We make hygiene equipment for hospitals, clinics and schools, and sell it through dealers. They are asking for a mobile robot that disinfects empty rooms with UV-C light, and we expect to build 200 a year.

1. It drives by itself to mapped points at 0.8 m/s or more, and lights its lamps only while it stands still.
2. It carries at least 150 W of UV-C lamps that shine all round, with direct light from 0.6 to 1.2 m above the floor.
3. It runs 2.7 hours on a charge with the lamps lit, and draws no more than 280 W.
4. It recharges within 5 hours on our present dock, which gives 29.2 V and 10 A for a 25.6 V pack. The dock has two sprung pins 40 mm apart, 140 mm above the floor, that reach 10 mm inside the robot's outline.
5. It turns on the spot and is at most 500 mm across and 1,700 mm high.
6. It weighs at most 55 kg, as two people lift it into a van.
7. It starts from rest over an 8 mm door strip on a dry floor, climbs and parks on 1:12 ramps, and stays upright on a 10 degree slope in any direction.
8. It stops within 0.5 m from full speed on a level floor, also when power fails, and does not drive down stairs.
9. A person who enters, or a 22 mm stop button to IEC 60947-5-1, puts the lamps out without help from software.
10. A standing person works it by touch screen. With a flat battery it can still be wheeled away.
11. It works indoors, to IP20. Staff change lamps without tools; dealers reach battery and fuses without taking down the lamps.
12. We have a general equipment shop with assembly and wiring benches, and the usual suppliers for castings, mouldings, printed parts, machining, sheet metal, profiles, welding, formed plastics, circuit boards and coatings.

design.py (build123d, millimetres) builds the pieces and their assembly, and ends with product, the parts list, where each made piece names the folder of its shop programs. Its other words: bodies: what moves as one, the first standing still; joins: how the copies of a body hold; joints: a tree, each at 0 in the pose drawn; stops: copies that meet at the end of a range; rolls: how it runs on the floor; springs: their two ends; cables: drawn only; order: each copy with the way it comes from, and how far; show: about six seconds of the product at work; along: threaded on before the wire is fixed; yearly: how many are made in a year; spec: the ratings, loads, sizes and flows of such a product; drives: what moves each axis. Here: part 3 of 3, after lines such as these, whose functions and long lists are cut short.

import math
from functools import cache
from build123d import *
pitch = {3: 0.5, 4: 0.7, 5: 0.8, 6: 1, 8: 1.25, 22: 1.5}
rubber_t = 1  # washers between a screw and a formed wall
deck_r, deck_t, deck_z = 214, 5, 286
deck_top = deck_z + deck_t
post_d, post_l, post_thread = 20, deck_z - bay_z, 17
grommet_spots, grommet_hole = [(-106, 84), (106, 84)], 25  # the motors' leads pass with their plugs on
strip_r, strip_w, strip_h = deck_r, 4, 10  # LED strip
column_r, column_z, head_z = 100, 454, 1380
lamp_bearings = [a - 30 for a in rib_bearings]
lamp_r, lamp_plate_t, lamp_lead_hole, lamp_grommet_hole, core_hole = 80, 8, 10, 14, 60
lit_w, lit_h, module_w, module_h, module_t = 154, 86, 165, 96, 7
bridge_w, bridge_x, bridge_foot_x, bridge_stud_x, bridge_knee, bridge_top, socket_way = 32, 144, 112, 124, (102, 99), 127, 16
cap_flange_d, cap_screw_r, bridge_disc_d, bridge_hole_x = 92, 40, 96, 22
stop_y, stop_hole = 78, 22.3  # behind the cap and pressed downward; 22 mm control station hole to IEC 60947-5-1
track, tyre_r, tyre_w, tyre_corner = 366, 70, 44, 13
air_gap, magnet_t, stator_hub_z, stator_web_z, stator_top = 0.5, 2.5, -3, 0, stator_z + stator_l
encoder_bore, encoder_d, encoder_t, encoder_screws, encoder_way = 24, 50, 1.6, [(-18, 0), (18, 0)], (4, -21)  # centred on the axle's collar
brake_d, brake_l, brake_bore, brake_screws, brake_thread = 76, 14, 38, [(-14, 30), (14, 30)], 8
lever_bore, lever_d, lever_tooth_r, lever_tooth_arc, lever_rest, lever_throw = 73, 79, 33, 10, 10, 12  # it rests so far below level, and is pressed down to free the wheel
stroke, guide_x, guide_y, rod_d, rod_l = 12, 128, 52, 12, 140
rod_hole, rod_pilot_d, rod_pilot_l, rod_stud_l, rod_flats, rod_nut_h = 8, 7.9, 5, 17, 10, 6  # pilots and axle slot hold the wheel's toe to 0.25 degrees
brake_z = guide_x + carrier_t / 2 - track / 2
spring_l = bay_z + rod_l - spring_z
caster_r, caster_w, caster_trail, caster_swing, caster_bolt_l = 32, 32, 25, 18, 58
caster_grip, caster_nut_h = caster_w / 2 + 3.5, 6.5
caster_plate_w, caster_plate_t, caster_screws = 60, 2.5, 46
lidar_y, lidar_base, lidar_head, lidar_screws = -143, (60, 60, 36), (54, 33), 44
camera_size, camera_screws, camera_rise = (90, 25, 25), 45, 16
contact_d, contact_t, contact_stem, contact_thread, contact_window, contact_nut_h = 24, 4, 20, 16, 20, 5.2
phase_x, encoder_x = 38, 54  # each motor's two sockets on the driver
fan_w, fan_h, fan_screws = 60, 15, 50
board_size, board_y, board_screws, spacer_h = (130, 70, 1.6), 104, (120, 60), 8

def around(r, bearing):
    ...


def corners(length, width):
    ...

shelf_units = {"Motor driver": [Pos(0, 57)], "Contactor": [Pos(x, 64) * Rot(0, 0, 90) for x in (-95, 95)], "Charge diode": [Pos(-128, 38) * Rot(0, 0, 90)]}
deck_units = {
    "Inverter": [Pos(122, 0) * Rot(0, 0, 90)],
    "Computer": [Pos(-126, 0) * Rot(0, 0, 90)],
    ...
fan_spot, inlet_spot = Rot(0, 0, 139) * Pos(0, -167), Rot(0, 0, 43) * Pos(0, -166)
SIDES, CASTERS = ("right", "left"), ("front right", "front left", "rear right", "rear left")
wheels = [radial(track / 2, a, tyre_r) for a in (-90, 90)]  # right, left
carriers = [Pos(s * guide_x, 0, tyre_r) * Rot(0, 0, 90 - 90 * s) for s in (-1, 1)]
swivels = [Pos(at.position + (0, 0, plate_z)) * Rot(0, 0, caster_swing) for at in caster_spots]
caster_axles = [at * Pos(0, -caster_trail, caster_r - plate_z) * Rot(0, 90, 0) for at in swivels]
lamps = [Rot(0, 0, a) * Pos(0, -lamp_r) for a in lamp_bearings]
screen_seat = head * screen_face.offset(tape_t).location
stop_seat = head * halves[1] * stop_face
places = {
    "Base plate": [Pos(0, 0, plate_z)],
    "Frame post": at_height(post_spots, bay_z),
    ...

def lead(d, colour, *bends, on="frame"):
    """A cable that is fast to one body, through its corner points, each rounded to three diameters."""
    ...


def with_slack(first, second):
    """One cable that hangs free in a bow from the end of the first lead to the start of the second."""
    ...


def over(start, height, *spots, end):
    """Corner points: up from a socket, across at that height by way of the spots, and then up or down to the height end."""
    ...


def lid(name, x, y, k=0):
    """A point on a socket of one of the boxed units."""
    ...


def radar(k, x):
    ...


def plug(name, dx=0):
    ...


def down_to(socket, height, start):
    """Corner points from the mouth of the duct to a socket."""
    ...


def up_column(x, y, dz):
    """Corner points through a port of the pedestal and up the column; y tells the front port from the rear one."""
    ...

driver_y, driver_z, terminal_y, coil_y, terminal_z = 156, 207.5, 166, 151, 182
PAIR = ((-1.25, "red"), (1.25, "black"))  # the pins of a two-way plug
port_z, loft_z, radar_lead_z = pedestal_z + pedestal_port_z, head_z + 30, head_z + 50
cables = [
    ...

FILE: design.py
    lead(3.5, "black", (-camera_size[0] / 2, -195, 229), (-70, -195, 229), (-104, -150, 236), (-104, -60, 244), (-104, 136, 244), (-15, 179, 240), *down_to(lid("Computer", 48, 8), 368, (-15, 179))),
    *[lead(1.8, colour, *over(plug("fan", pin), 315 - pin, tuple((fan_spot * Pos(-17 - pin, 27)).position)[:2], end=deck_top + fan_h)) for pin, colour in PAIR],
    *[lead(1.8, colour, *over(plug("speaker", pin), 330 + pin, (-66, 40), (-66, -70), lid("Speaker", 2 * pin, 0)[:2], end=lid("Speaker", 0, 0)[2])) for pin, colour in PAIR],
    *[lead(1.8, colour, *over(plug("LED strip", pin), 324 - pin, (150, 86), around(strip_r - strip_w / 2, 115 - pin), end=deck_top + strip_h)) for pin, colour in PAIR],
    # up the column to the head
    lead(6, "black", lid("Computer", 48, -22), (*lid("Computer", 48, -22)[:2], port_z + 6), (-50, 70, port_z), (-3, 70, port_z - 4), (-3, 8, port_z - 4), (-3, 8, head_z + 60),
         (screen_seat * Pos(0, 0, -60)).position, (screen_seat * Pos(0, 0, -module_t - 8)).position),
    lead(3, "black", lid("Converter", 21, 8), (*lid("Converter", 21, 8)[:2], port_z - 14), (12, 96, port_z - 14), *up_column(4, 8, -5), (4, 8, head_z + 60),
         (screen_seat * Pos(20, 0, -60)).position, (screen_seat * Pos(20, 0, -module_t - 8)).position),
    lead(4, "yellow", plug("stop button"), (*plug("stop button")[:2], port_z + 5), *up_column(-3, 18, 5), (-3, 18, head_z + 64), (0, stop_y, head_z + 64), (stop_seat * Pos(0, 0, rubber_t - 48)).position),
    lead(3, "grey", plug("radars"), (*plug("radars")[:2], port_z + 5), *up_column(4, 21, 5), *[(x, y, radar_lead_z) for x, y in ((4, 21), (60, 21), radar(0, -6)[:2])], radar(0, -6)),
    *[lead(3, "grey", *over(radar(k, 6), radar_lead_z, radar(k + 1, -6)[:2], end=radar(k, 6)[2])) for k in range(3)],
    lead(2.5, "black", lid("Computer", 48, -14), (*lid("Computer", 48, -14)[:2], port_z + 18), (8, 86, port_z + 18), *up_column(8, 14, 0), (8, 14, head_z + 70), (bridge_hole_x, 0, head_z + 100),
         (bridge_hole_x, 0, head_z + bridge_top + 10), (12, 0, head_z + bridge_top + 10)),
]
for side, at, (x, y) in zip(SIDES, wheels, grommet_spots):
    s = math.copysign(1, x)
    # Each hub motor's two cables lie side by side in the axle and in the grommet, and between these bow under the plate for the suspension's stroke.
    phases, signals = [(0, -24, -5.3), (0, 1.25, -5.3)], [(*encoder_way, stator_top), (*encoder_way, -10.6), (0, -2.25, -10.6)]
    for d, colour, inside, height, socket in ((4.5, "black", phases, 232, phase_x), (2.5, "grey", signals, 226, encoder_x)):
        lane = inside[-1][1]
        z = tyre_r + lane
        cables.append(with_slack(
            lead(d, colour, *[(at * Pos(p)).position for p in inside], (s * 100, 0, z), (s * 90, 7, z), on=f"{side} carrier"),
            lead(d, colour, (x, y - 18, z), (x, y - lane, z), (x, y - lane, height), (x, 148, height), (s * socket, driver_y, height), (s * socket, driver_y, driver_z))))
    # The leads of the brake and of its lever's switch rise between carrier and wheel, and bow to the frame.
    to_board = [(s * 120, 150, 243), (s * 8, 186, 243), *down_to(plug(f"{side} brake"), 346 - 4 * s, (s * 8, 186))]
    to_driver = [(s * 120, 140, 220), (s * 95, driver_y + 3, 220), (s * (encoder_x + 4), driver_y + 3, 220), (s * (encoder_x + 4), driver_y + 3, driver_z)]
    for d, colour, aside, rest in ((3, "black", 0, to_board), (2.5, "orange", 5, to_driver)):
        outlet = (at * Pos(0, brake_d / 2, brake_z + 7.5)).position + (0, aside, 0)
        cables.append(with_slack(
            lead(d, colour, outlet, outlet + (0, 0, 18), outlet + (0, -12, 34), on=f"{side} carrier"),
            lead(d, colour, (s * 150, 20 + aside, 200 - aside), (s * 150, 105, 200 - aside), *rest)))
# Each ballast feeds a lamp on either side: the lamp, its ballast, the spots that lead round the pedestal, and its lane in the front port.
for lamp, ballast, detour, (x, dz) in ((3, 0, [(60, 10)], (3, -4)), (4, 0, [(-60, -10)], (-3, -4)), (2, 1, [], (7, 1)), (5, 1, [], (-7, 1)), (1, 2, [], (3, 6)), (0, 2, [], (-3, 6))):
    holder, riser = around(lamp_r, lamp_bearings[lamp]), -12 - dz
    socket = lid("Ballast", x, 0, ballast)
    cables += [
        lead(3.5, "white", *over(lid("Ballast", math.copysign(22, x), 0, ballast), 392 + 6 * ballast, *detour, holder, end=column_z)),
        lead(3.5, "white", socket, (*socket[:2], port_z + dz), (x, riser, port_z + dz), *[(*p, loft_z + 6 * len(detour)) for p in ((x, riser), *detour, holder)], (*holder, head_z)),
    ]


# ================================================================ the product
def copies(*names, share=(0, 1)):
    """The copies of these pieces; share = (k, n) takes the k-th of n equal parts of each."""
    k, n = share
    return [f"{name}-{i + 1}" for name in names for i in range(len(places[name]) * k // n, len(places[name]) * (k + 1) // n)]


def joined(first, second, how):
    """Joins each of the first copies to the one among the second that falls to it."""
    return [[a, second[i * len(second) // len(first)], how] for i, a in enumerate(first)]


def place_of(copy):
    name, _, number = copy.rpartition("-")
    return places[name][int(number) - 1]


def axis_of(at):
    return [round(v, 6) for v in Plane(at).z_dir]


def put(some, way=None, travel=40):
    return {"put": some, **({"from": list(way), "travel": travel} if way else {})}


def along_axes(some, travel=30, sign=1):
    """Steps that bring each copy in along its own z axis: screws, nuts and plugs."""
    ways = {}
    for copy in some:
        ways.setdefault(tuple(sign * v + 0.0 for v in axis_of(place_of(copy))), []).append(copy)
    return [put(alike, way, travel) for way, alike in ways.items()]


def group(name, *steps):
    return {"group": name, "steps": list(steps)}


def made(material, finish, **more):
    return {"material": material, "finish": finish, **more}


def bought(name, finish, material, grams, **more):
    return {"bought": name, "finish": finish, "material": material, "grams": grams, **more}


def thread(d, start, end, male=False):
    return {"male": male, "d": d, "pitch": pitch[d], "from": list(start), "to": list(end)}


UP, DOWN, FRONT, REAR = (0, 0, 1), (0, 0, -1), (0, -1, 0), (0, 1, 0)
STEEL, SHEET, ALLOY, BAR = "mild steel S235", "steel DC01", "aluminium 5052-H32", "aluminium 6061-T6"
WHITE, BLACK = "#f2f2f0 paint", "#161618 paint"
CASTER = "2.5 inch swivel castor, plate 60 x 60 with holes 46 x 46, double ball race, 60 kg"
MOTOR = "frameless outer-rotor BLDC motor 96 x 20 with Hall sensors in its slots, 24 V 200 W, 3 N m"
BRAKE = "spring-applied brake 76 x 14 for a 30 mm square hub, 3 N m, released by 24 V 7 W or by its latching hand lever with a monitoring switch"
TUBE = "UV-C germicidal lamp 30 W 254 nm, quartz 19 x 894.6, G13"
SCREEN = "7 inch touch screen 1024 x 600, 12 V 4 W"

made_pieces = {
    "Base plate": made(STEEL, BLACK),
    "Frame post": made(BAR, BLACK),
    "Shell bracket": made(SHEET, "zinc steel"),
    "Battery cover": made(SHEET, "zinc steel"),
    "Sensor bracket": made(SHEET, BLACK),
    "Driver shelf": made(SHEET, "zinc steel"),
    "Service panel": made(SHEET, BLACK),
    "Contact block": made("acetal (POM)", "black plastic"),
    "Charge contact": made("brass C360", "nickel", threads=[thread(6, (0, 0, contact_thread - contact_stem), (0, 0, -contact_stem), True)]),
    "Wheel axle": made("steel C45", "steel"),
    "Wheel hub": made(BAR, "#58595c paint"),
    "Hub cover": made(BAR, BLACK),
    "Wheel carrier": made(BAR, "aluminium"),
    "Axle keeper": made(BAR, "aluminium"),
    "Spring bridge": made(STEEL, "zinc steel"),
    "Suspension spring": made("spring steel", "blackened steel"),
    "Slot liner": made("ABS", "#0c0c0d plastic"),
    "Deck": made(ALLOY, BLACK),
    "Light ring": made("PC", "#b4b4bc plastic"),
    "Cable duct": made("ABS", "#0c0c0d plastic"),
    "Control board": made("FR4", "green"),
    "Pedestal foot": made(STEEL, BLACK),
    "Pedestal tube": made(STEEL, BLACK),
    "Pedestal flange": made(STEEL, BLACK),
    "Lamp plate": made(ALLOY, "#dedee6 paint"),
    "Column": made("aluminium 6063-T6", "#d6d6de anodised aluminium"),
    "Dome": made("ASA", WHITE),
    "Clamp ring": made(SHEET, BLACK),
    "Collar": made("ASA", "#b2b0ae paint"),
    "Head floor": made(ALLOY, WHITE),
    "Head bridge": made(ALLOY, "aluminium"),
    "Cap": made("ASA", WHITE),
    "Front hood": made("ASA", WHITE),
    "Rear hood": made("ASA", WHITE),
    "Front shell": made("ASA", WHITE),
    "Rear shell": made("ASA", WHITE),
    "Window": made("acrylic", "#0e0a0c plastic"),
    "Skirt": made("ASA", "#85858a plastic"),
    "Shell boss": made("ABS", "white plastic"),
    "Seam tab": made("ASA", "#85858a plastic"),
}
standard_parts = {
    "ISO4762 M4x30": ["Brake screw, nylon patch"],
    "ISO4762 M6x12": ["Pedestal screw, nylon patch"],
    "ISO4762 M6x20": ["Post screw, nylon patch", "Bridge screw, nylon patch", "Floor screw, nylon patch"],
    "ISO4762 M6x30": ["Column screw, nylon patch"],
    "ISO4762 M6x35": ["Keeper screw, nylon patch"],
    "ISO7380 M5x8": ["Foot screw, nylon patch", "Caster screw, nylon patch"],
    "ISO7380 M4x6": ["Earth screw"],
    "ISO7380 M4x8": ["Shelf screw, nylon patch", "Fuse screw", "Liner screw, nylon patch", "Deck screw, nylon patch", "Floor sensor screw, nylon patch", "Shell screw"],
    "ISO7380 M4x10": ["Ring screw"],
    "ISO7380 M4x12": ["Dome screw", "Block screw, nylon patch"],
    "ISO7380 M4x20": ["Fan screw, nylon patch"],
    "ISO7380 M3x6": ["Board screw", "Cap screw", "Encoder screw, nylon patch"],
    "ISO7380 M3x8": ["Lidar screw, nylon patch", "Camera screw, nylon patch", "Holder screw, nylon patch"],
    "ISO10642 M4x12": ["Hub screw, nylon patch"],
    "CLINCH M3": ["Holder nut", "Cap nut"],
    "CLINCH M4": ["Bracket nut", "Shelf nut", "Panel nut"],
    "CLINCH M5": ["Hood nut"],
    "ISO4032 M6": ["Contact nut"],
    "STUD M4x10": ["Earth stud"],
    "STUD M4x12": ["Radar stud"],
    "STUD M5x12": ["Arch stud"],
    "ISO2338 5x10": ["Pedestal dowel"],
    "ISO10511 M4": ["Earth nut", "Radar nut"],
    "ISO7040 M5": ["Arch nut"],
    "ISO7089 M12": ["Spring seat"],
    "BEARING 6903": ["Bearing inner ring", "Bearing outer ring"],
    "FOOT 12x5": ["Stop pad", "Battery pad"],
}
bought_pieces = {
    "Grommet": bought("snap-in cable bushing for a 25 mm hole in 6 mm plate", "black plastic", "PA6", 2),

    **{name: bought("snap-in cable bushing for a 14 mm hole in 5 mm plate", "black plastic", "PA6", 1) for name in ("Lamp grommet", "Deck grommet")},
    "Antenna grommet": bought("snap-in cable bushing for a 10 mm hole in 2 mm sheet", "black plastic", "PA6", 0.4),
    "Slot lining": bought("oval silicone cable sleeve 13 x 8 x 4", "black rubber", "silicone", 0.1),
    "Axle sleeve": bought("silicone cable sleeve 9 x 7.2 x 10", "black rubber", "silicone", 0.3),
    "Port sleeve": bought("silicone cable sleeve 25 x 22 x 10", "black rubber", "silicone", 1.2),
    "Cover pad": bought("self-adhesive felt pad 20 x 5", "dark grey felt", "felt", 0.4),
    "Stator key": bought("parallel key DIN 6885 A 5x5x12", "steel", "steel C45", 2),
    "Motor stator": bought(MOTOR, "copper", "steel", 740, threads=[thread(3, (x, y, stator_top), (x, y, stator_top - 6)) for x, y in encoder_screws]),
    "Motor rotor": bought(MOTOR, "steel", "steel", 225),
    "Encoder head": bought("incremental magnetic encoder read head, 1024 lines, 5 V", "green plastic", "FR4", 6),
    "Encoder ring": bought("encoder pole ring 48 x 34", "dark grey plastic", "ferrite", 8),
    "Brake body": bought(BRAKE, "blackened steel", "steel", 310, threads=[thread(4, (x, y, brake_z), (x, y, brake_z + brake_thread)) for x, y in brake_screws]),
    "Brake disc": bought(BRAKE, "dark grey plastic", "phenolic laminate", 12),
    "Brake lever": bought(BRAKE, "#c0281e paint", "steel", 50),
    "Tyre": bought("solid tyre 140 x 44", "#141214 rubber", "rubber", 260),
    "Ball bushing": bought("linear ball bushing LM12LUU", "steel", "steel", 80),
    "Guide rod": bought("hardened and ground shaft 12 h6 x 140 with spanner flats, one end stepped with an M6 stud, the other tapped M6", "chrome", "steel", 124,
                        threads=[thread(6, (0, 0, -rod_pilot_l), (0, 0, -rod_stud_l), True), thread(6, (0, 0, rod_l), (0, 0, rod_l - post_thread))]),
    "Rod nut": bought("flange lock nut DIN 6926 M6", "zinc steel", "steel", 4, threads=[thread(6, (0, 0, 0), (0, 0, rod_nut_h))]),
    "Caster plate": bought(CASTER, "zinc steel", "steel", 130),
    "Caster fork": bought(CASTER, BLACK, "steel", 140),
    "Caster bolt": bought(CASTER, "zinc steel", "steel", 27, threads=[thread(8, (0, 0, caster_bolt_l / 2), (0, 0, caster_w / 2), True)]),
    "Caster nut": bought(CASTER, "zinc steel", "steel", 5, threads=[thread(8, (0, 0, 0), (0, 0, caster_nut_h))]),
    "Caster wheel": bought(CASTER, "#3a3836 plastic", "TPU", 95),
    "Lidar": bought("2D time-of-flight lidar scanner, 20 m, USB 5 V 2.5 W", "black plastic", "PC", 190,
                    threads=[thread(3, (x, y, 0), (x, y, 8)) for x, y in corners(lidar_screws, lidar_screws)]),
    "Depth camera": bought("stereo depth camera, USB 5 V 2 W", "dark grey paint", "aluminium", 75,
                           threads=[thread(3, (s * camera_screws / 2, 0, 0), (s * camera_screws / 2, 0, 8)) for s in (-1, 1)]),
    "Floor sensor": bought("time-of-flight drop and obstacle sensor, 8 x 8 zones over 45 degrees, 4 m, 30 Hz, RS-485, 5 V 0.3 W", "black plastic", "PC", 15),
    "Dock receiver": bought("snap-in infrared docking beacon receiver, RS-485, 5 V 0.1 W", "#0e0a0c plastic", "PC", 4),
    "Charge diode": bought("two-terminal ideal diode module 60 V 30 A", "black plastic", "PBT", 25),
    "Motor driver": bought("two-channel servo driver 24 V, 2 x 15 A, RS-485", "dark grey paint", "aluminium", 420),
    "Contactor": bought("DC contactor 40 A, coil 24 V 2 W", "black plastic", "PBT", 70),
    "Battery": bought("LiFePO4 battery pack 25.6 V 40 Ah with protection board, thermistor and RS-485 charge gauge", "#24508c plastic", "cells", 9500),
    "Fuse holder": bought("blade fuse holder, 3 ways: 40 A and 7.5 A fuses on a common feed, and a 15 A fuse", "black plastic", "PA6", 40),
    "Main switch": bought("snap-in rocker switch 30 V DC 10 A", "black plastic", "PA6", 5),
    "Service socket": bought("snap-in RJ45 socket", "black plastic", "PBT", 6),
    "LED strip": bought("side-emitting LED strip 4 x 10, 24 V 6 W", "white plastic", "silicone", 60),
    "Dome seal": bought("self-adhesive EPDM foam strip 3 x 3", "#2a2a2c rubber", "foam", 3),
    "Inverter": bought("sine inverter 24 V DC to 220 V AC, 300 W, isolated output, remote-on input", "aluminium", "aluminium", 750),
    "Computer": bought("fanless navigation computer with Wi-Fi, 12 V 20 W", "dark grey paint", "aluminium", 650),
    "Ballast": bought("electronic ballast 220 V for 2 x 30 W", "white paint", "steel", 170),
    "Converter": bought("DC converter 24 V to 12 V, 5 A", "aluminium", "aluminium", 90),
    "Speaker": bought("voice warning speaker 24 V 3 W", "black plastic", "ABS", 45),
    "Earth tag": bought("serrated earth ring terminal M4", "tin", "brass", 0.6),
    "Contact tag": bought("ring terminal M6", "tin", "brass", 0.9),
    "Fan": bought("fan 60 x 15, 24 V 2 W", "black plastic", "PBT", 35),
    "Board spacer": bought("hexagon spacer M3 x 8, male and female", "brass", "brass", 2,
                           threads=[thread(3, (0, 0, 0), (0, 0, -deck_t), True), thread(3, (0, 0, spacer_h), (0, 0, spacer_h - 6))]),
    "Lamp holder": bought("G13 lamp holder with spring contacts, 250 V 2 A", "white plastic", "ceramic", 14),
    "UV lamp": bought(TUBE, "clear", "glass", 125),
    "Lamp cap": bought(TUBE, "#8c8884 paint", "aluminium", 5),
    "Presence radar": bought("24 GHz presence radar sensor, 120 degrees, with a contact that opens on presence or failure, 24 V 0.6 W", "white plastic", "PC", 18),
    "Antenna": bought("dual-band Wi-Fi antenna for a metal ground plane", "black plastic", "ABS", 12),
    "Screen tape": bought("double-sided acrylic foam tape 0.8", "#08080a rubber", "foam", 1),
    "Screen glass": bought(SCREEN, "#08080a plastic", "glass", 55),
    "Screen module": bought(SCREEN, "#2c2e3a plastic", "glass", 210),
    "Ring washer": bought("captive EPDM washer 4 x 9 x 1", "black rubber", "rubber EPDM", 0.06),
    "Hood washer": bought("captive silicone washer 5 x 9.5 x 1", "white rubber", "silicone", 0.06),
    "Stop button gasket": bought("EPDM panel gasket 22 x 30 x 1", "black rubber", "rubber EPDM", 0.4),
    "Stop button": bought("latching emergency stop button, 22 mm, 40 mm mushroom", "#c0281e plastic", "PA6", 30, threads=[thread(22, (0, 0, 0), (0, 0, -13), True)]),
    "Stop button nut": bought("ring nut M22 x 1.5", "black plastic", "PA6", 2, threads=[thread(22, (0, 0, 0), (0, 0, 5))]),
    "Stop contacts": bought("clip-on switch contact block, 2 NC, 24 V 3 A", "#d8b418 plastic", "PA6", 25),
    "Screw plug": bought("ribbed blanking plug 20 for a 15 mm bore", "#f2f2f0 plastic", "TPE", 1),
}

joins = [
    *joined(copies("Bracket nut"), copies("Shell bracket"), "press"),
    *joined(copies("Shelf nut"), copies("Driver shelf"), "press"),
    *joined(copies("Panel nut"), copies("Service panel"), "press"),
    *joined(copies("Holder nut", "Arch stud", "Earth stud", "Radar stud") + copies("Hood nut")[:2], copies("Head floor"), "press"),
    *joined(copies("Cap nut") + copies("Hood nut")[2:], copies("Head bridge"), "press"),
    *joined(copies("Grommet"), copies("Base plate"), "snap"),
    *joined(copies("Lamp grommet"), copies("Pedestal flange"), "snap"),
    *joined(copies("Deck grommet"), copies("Deck"), "snap"),
    *joined(copies("Antenna grommet"), copies("Head bridge"), "snap"),
    *[join for name in ("Motor stator", "Slot lining", "Axle sleeve") for join in joined(copies(name), copies("Wheel axle"), "glue")],
    *joined(copies("Bearing outer ring")[0::2], copies("Hub cover"), "press"),
    *joined(copies("Bearing outer ring")[1::2], copies("Wheel hub"), "press"),
    *joined(copies("Encoder ring"), copies("Wheel hub"), "glue"),
    *joined(copies("Motor rotor"), copies("Wheel hub"), "glue"),
    *joined(copies("Tyre"), copies("Wheel hub"), "glue"),
    *joined(copies("Stop pad"), copies("Wheel carrier"), "glue"),
    *joined(copies("Cover pad"), copies("Battery cover"), "glue"),
    *joined(copies("Battery pad"), copies("Sensor bracket", "Driver shelf"), "glue"),
    *joined(copies("Main switch", "Service socket", "Dock receiver"), copies("Service panel"), "snap"),
    *joined(copies("LED strip", "Cable duct"), copies("Deck"), "glue"),
    *joined(copies("Dome seal"), copies("Light ring"), "glue"),
    *joined(copies("Pedestal foot", "Pedestal flange"), copies("Pedestal tube"), "weld"),  # MAG fillets all round
    *joined(copies("Pedestal dowel"), copies("Pedestal foot"), "press"),
    *joined(copies("Port sleeve"), copies("Pedestal tube"), "glue"),
    *joined(copies("Collar"), copies("Dome"), "glue"),
    *joined(copies("Screen glass", "Front hood"), copies("Screen tape"), "glue"),
    *joined(copies("Stop contacts"), copies("Stop button"), "clamp"),  # by the block's own clip
    *joined(copies("Window"), copies("Front shell"), "glue"),
    *joined(copies("Skirt"), copies("Front shell", "Rear shell"), "glue"),
    *joined(copies("Seam tab"), copies("Front shell", "Rear shell"), "glue"),
    *joined(copies("Shell boss"), copies("Front shell", "Rear shell"), "glue"),
    *joined(copies("Screw plug"), copies("Shell boss"), "press"),
]

bodies, joints, stops, springs, drives, order = {"frame": copies("Base plate")}, [], [], [], [], [put(copies("Base plate")), put(copies("Grommet"), UP)]
for k, side in enumerate(SIDES):
    own = lambda *names: copies(*names, share=(k, 2))
    out = axis_of(wheels[k])
    inward = [-v + 0.0 for v in out]
    bodies[f"{side} carrier"] = own("Wheel carrier", "Axle keeper", "Keeper screw, nylon patch", "Stop pad", "Ball bushing", "Spring seat", "Wheel axle", "Slot lining", "Axle sleeve",
                                     "Stator key", "Motor stator", "Encoder head", "Encoder screw, nylon patch", "Bearing inner ring", "Brake body", "Brake screw, nylon patch")
    bodies[f"{side} wheel"] = own("Wheel hub", "Hub cover", "Hub screw, nylon patch", "Tyre", "Motor rotor", "Encoder ring", "Bearing outer ring", "Brake disc")
    bodies[f"{side} brake lever"] = own("Brake lever")
    joints += [
        {"name": f"{side} suspension", "type": "slide", "on": "frame", "moves": f"{side} carrier", "at": list(carriers[k].position), "axis": UP, "range": [-stroke, stroke]},
        {"name": f"{side} wheel", "type": "hinge", "on": f"{side} carrier", "moves": f"{side} wheel", "at": list(wheels[k].position), "axis": [1, 0, 0]},
        {"name": f"{side} brake release", "type": "hinge", "on": f"{side} carrier", "moves": f"{side} brake lever", "at": list(places["Brake lever"][k].position), "axis": [-1, 0, 0],
         "range": [0, lever_throw], "holds_by": own("Brake lever", "Brake body")},
    ]
    stops += [{"joint": f"{side} suspension", "at": end, "between": [pad, "Base plate-1"]} for end, pad in zip((-stroke, stroke), own("Stop pad")[::2])]
    stops += [{"joint": f"{side} brake release", "at": end, "between": own("Brake lever", "Brake body")} for end in (0, lever_throw)]
    springs += [{"copy": copy, "from": [f"{side} carrier", list(place_of(copy).position)], "to": ["frame", list(place_of(copy).position + (0, 0, spring_l))]} for copy in own("Suspension spring")]
    # Direct drive: 3 N m is 13 kPa of shear in the 85 x 20 air gap, and the driver's current limit sets the peak. The driver holds the speed to 1 m/s, 137 of the motor's 180 rpm, and to 0.3 m/s in reverse.
    drives.append({"joint": f"{side} wheel", "by": own("Motor stator", "Motor rotor"), "rated": 3, "peak": 4.7, "speed": 820, "brake": True})
    inner_bearing, outer_bearing = map(list, zip(own("Bearing inner ring"), own("Bearing outer ring")))
    order += [
        group(f"{side} hub", put(own("Wheel hub")), put(outer_bearing, inward, 60), put(own("Encoder ring"), inward, 60), put(own("Motor rotor"), inward, 60), put(own("Tyre"), inward, 60)),
        group(f"{side} cover", put(own("Hub cover")), put(inner_bearing, out)),
        group(f"{side} motor", put(own("Wheel axle")), put(own("Slot lining"), DOWN), put(own("Axle sleeve"), inward), put(own("Stator key"), UP), put(own("Motor stator"), inward, 100),
              put(own("Encoder head"), out), *along_axes(own("Encoder screw, nylon patch")), put([f"@{side} hub"], out, 70), put([f"@{side} cover"], inward, 70),
              *along_axes(own("Hub screw, nylon patch")), put(own("Brake body", "Brake disc", "Brake lever"), inward, 60)),
        group(f"{side} wheel unit", put(own("Wheel carrier")), put(own("Ball bushing"), UP, 70), put(own("Stop pad"), inward), put([f"@{side} motor"], DOWN, 190),
              put(own("Axle keeper"), DOWN), *along_axes(own("Keeper screw, nylon patch")), *along_axes(own("Brake screw, nylon patch"), 40)),
        put([f"@{side} wheel unit"], out, 120), put(own("Guide rod"), UP, 110), *along_axes(own("Rod nut")),
        # With the carrier down on its pads the springs stand only 3 proud, and the bridge's screws draw them in.
        put(own("Spring seat"), UP, 80), put(own("Suspension spring"), UP, 80), put(own("Spring bridge"), UP), *along_axes(own("Bridge screw, nylon patch")),
    ]
for k, corner in enumerate(CASTERS):
    own = lambda *names: copies(*names, share=(k, 4))
    bodies[f"{corner} fork"], bodies[f"{corner} caster wheel"] = own("Caster fork", "Caster bolt", "Caster nut"), own("Caster wheel")
    joints += [
        {"name": f"{corner} swivel", "type": "hinge", "on": "frame", "moves": f"{corner} fork", "at": list(swivels[k].position), "axis": UP},
        {"name": f"{corner} caster", "type": "hinge", "on": f"{corner} fork", "moves": f"{corner} caster wheel", "at": list(caster_axles[k].position), "axis": axis_of(caster_axles[k])},
    ]
    order += [put(own("Caster plate", "Caster fork", "Caster bolt", "Caster nut", "Caster wheel"), DOWN),
              *[{"put": [screw], "path": [[0, 0, -10], list(place_of(screw).position - swivels[k].position + (0, 0, caster_plate_t))]} for screw in own("Caster screw, nylon patch")]]
order += [put(copies("Frame post"), UP), *along_axes(copies("Post screw, nylon patch")[:4])]
for k in range(4):
    order += [group(f"bracket {k + 1}", put([f"Shell bracket-{k + 1}"]), *along_axes(copies("Bracket nut", share=(k, 4)), 10)), put([f"@bracket {k + 1}"], UP)]
feet, pads = copies("Foot screw, nylon patch"), copies("Battery pad")
order += [
    group("sensors", put(copies("Sensor bracket")), put(pads[:2], REAR), *along_axes(copies("Depth camera")), *along_axes(copies("Camera screw, nylon patch")), put(copies("Lidar"), UP), *along_axes(copies("Lidar screw, nylon patch"))),
    put(["@sensors"], UP),
    group("shelf", put(copies("Driver shelf")), *along_axes(copies("Shelf nut")), put(pads[2:], FRONT)),
    put(["@shelf"], UP), put(feet[:13], UP), put(copies(*shelf_units), UP, 130), *along_axes(copies("Shelf screw, nylon patch")),
    group("panel", put(copies("Service panel")), *along_axes(copies("Panel nut")), put(copies("Contact block", "Fuse holder", "Main switch", "Service socket", "Dock receiver"), REAR),
          *along_axes(copies("Block screw, nylon patch", "Fuse screw", "Charge contact"), 40), put(copies("Contact nut")[:2], FRONT), put(copies("Contact tag"), FRONT), put(copies("Contact nut")[2:], FRONT)),
    put(["@panel"], REAR), put(feet[13:15], UP), put(copies("Battery"), UP, 200),
    group("cover", put(copies("Battery cover")), put(copies("Cover pad"), DOWN)),
    put(["@cover"], UP, 200), put(feet[15:], UP), put(copies("Slot liner"), UP, 50), *along_axes(copies("Liner screw, nylon patch")),
    group("pedestal", put(copies("Pedestal tube")), put(copies("Pedestal foot"), DOWN), put(copies("Pedestal flange"), UP)),
    group("mast", put(["@pedestal"]), put(copies("Pedestal dowel"), DOWN), *along_axes(copies("Port sleeve")), put(copies("Lamp grommet"), DOWN), put(copies("Lamp plate"), UP), put(copies("Lamp holder")[:6] + ["Earth tag-2"], UP),
          put(copies("Holder screw, nylon patch")[:12] + ["Earth screw-2"], UP), put(copies("Column"), UP), *along_axes(copies("Column screw, nylon patch"), 40), put(["Earth tag-3"], UP), put(["Earth screw-3"], UP)),
    group("deck", put(copies("Deck")), put(copies("Light ring"), DOWN), *along_axes(copies("Ring washer")), *along_axes(copies("Ring screw")),
          put(copies("Floor sensor"), DOWN), *along_axes(copies("Floor sensor screw, nylon patch")), put(copies("Cable duct"), UP, 60), put(copies("Deck grommet", "LED strip", "Dome seal"), UP),
          put(copies(*deck_units, "Fan", "Board spacer") + ["Earth tag-1"], UP), put(copies("Control board"), UP), put(copies("Deck screw, nylon patch", "Fan screw, nylon patch", "Board screw") + ["Earth screw-1"], UP),
          put(["@mast"], UP, 80), *along_axes(copies("Pedestal screw, nylon patch"))),
    put(["@deck"], UP, 60), *along_axes(copies("Post screw, nylon patch")[4:]),
    put(copies("Dome"), UP, 1100), put(copies("Clamp ring"), UP, 950), *along_axes(copies("Dome screw")), put(copies("Collar"), UP, 980),
    group("bridge", put(copies("Head bridge")), *along_axes(copies("Hood nut")[2:] + copies("Cap nut"), 15), put(copies("Antenna", "Antenna grommet"), UP), put(copies("Cap screw")[3:], UP),
          put(copies("Cap"), UP), put(copies("Cap screw")[:3], UP)),
    group("head floor", put(copies("Head floor")), *along_axes(copies("Hood nut")[:2] + copies("Holder nut"), 15), put(copies("Arch stud", "Earth stud", "Radar stud"), DOWN),
          put(copies("Lamp holder")[6:], DOWN), put(copies("Holder screw, nylon patch")[12:], DOWN), put(copies("Presence radar") + ["Earth tag-4"], UP), put(copies("Earth nut", "Radar nut"), UP)),
    put(["@head floor"], UP), *along_axes(copies("Floor screw, nylon patch")), put(["@bridge"], UP), put(copies("Arch nut"), UP),
    group("front hood", put(copies("Front hood")), *along_axes(copies("Screen tape")), *along_axes(copies("Screen glass", "Screen module"))),
    group("rear hood", put(copies("Rear hood")), *along_axes(copies("Stop button gasket")), *along_axes(copies("Stop button")), *along_axes(copies("Stop button nut")), *along_axes(copies("Stop contacts"), 30, -1)),
    put(["@front hood"], FRONT, 170), put(["@rear hood"], REAR, 170), *along_axes(copies("Hood washer")), *along_axes(copies("Hood screw")),
    group("front shell", put(copies("Front shell")), *along_axes(copies("Window") + copies("Shell boss")[:4], 20, -1), put(copies("Seam tab")[:2], REAR), put(["Skirt-1"], DOWN, 50)),
    group("rear shell", put(copies("Rear shell")), *along_axes(copies("Shell boss")[4:], 20, -1), put(copies("Seam tab")[2:], FRONT), put(["Skirt-2"], DOWN, 50)),
    put(["@front shell"], FRONT, 240), put(["@rear shell"], REAR, 240), *along_axes(copies("Shell screw")), *along_axes(copies("Screw plug")),
    *[{**put([f"UV lamp-{k + 1}", f"Lamp cap-{k + 1}", f"Lamp cap-{k + 7}"], (*around(1, a), 0), 90), "turn": {"at": list(lamps[k].position), "axis": UP, "angle": 90}} for k, a in enumerate(lamp_bearings)],
]

product = {
    "name": "UV-C disinfection mobile robot",
    "yearly": 200,
    "pieces": {
        **{name: {"folder": name.lower().replace(" ", "_"), **piece} for name, piece in made_pieces.items()},
        **{name: {"bought": part} for part, names in standard_parts.items() for name in names},
        "Hood screw": {"bought": "ISO7380 M5x10", "finish": "stainless steel"},
        **bought_pieces,
    },
    "bodies": bodies,
    "joins": joins,
    "joints": joints,
    "stops": stops,
    "springs": springs,
    "drives": drives,
    "rolls": {"along": FRONT, "wheels": [[f"{side} wheel", f"Tyre-{k + 1}"] for k, side in enumerate(SIDES)] + [[f"{corner} caster", f"Caster wheel-{k + 1}"] for k, corner in enumerate(CASTERS)]},
    "cables": cables,
    "order": order,
    "show": [
        {"move": {"roll": 300, **{f"{corner} swivel": 180 - caster_swing for corner in CASTERS}}, "seconds": 0.9},
        {"move": {"roll": 1100}, "seconds": 1.5, "steady": True},
        {"move": {"roll": 1200, **{f"{side} suspension": stroke for side in SIDES}}, "seconds": 0.4},
        {"move": {"roll": 1300, **{f"{side} suspension": 0 for side in SIDES}}, "seconds": 0.4},
        {"light": True, "seconds": 1.5},
        {"light": False, "seconds": 0.2},
        {"move": {"roll": 1160, **{f"{corner} swivel": -caster_swing for corner in CASTERS}}, "seconds": 0.7},
        {"move": {"roll": 960}, "seconds": 1},
    ],
    "spec": {"size": [450, 450, 1541], "grams": 49000, "volts": 25.6, "watts": 280, "run_hours": 2.7, "ip": 20},
}
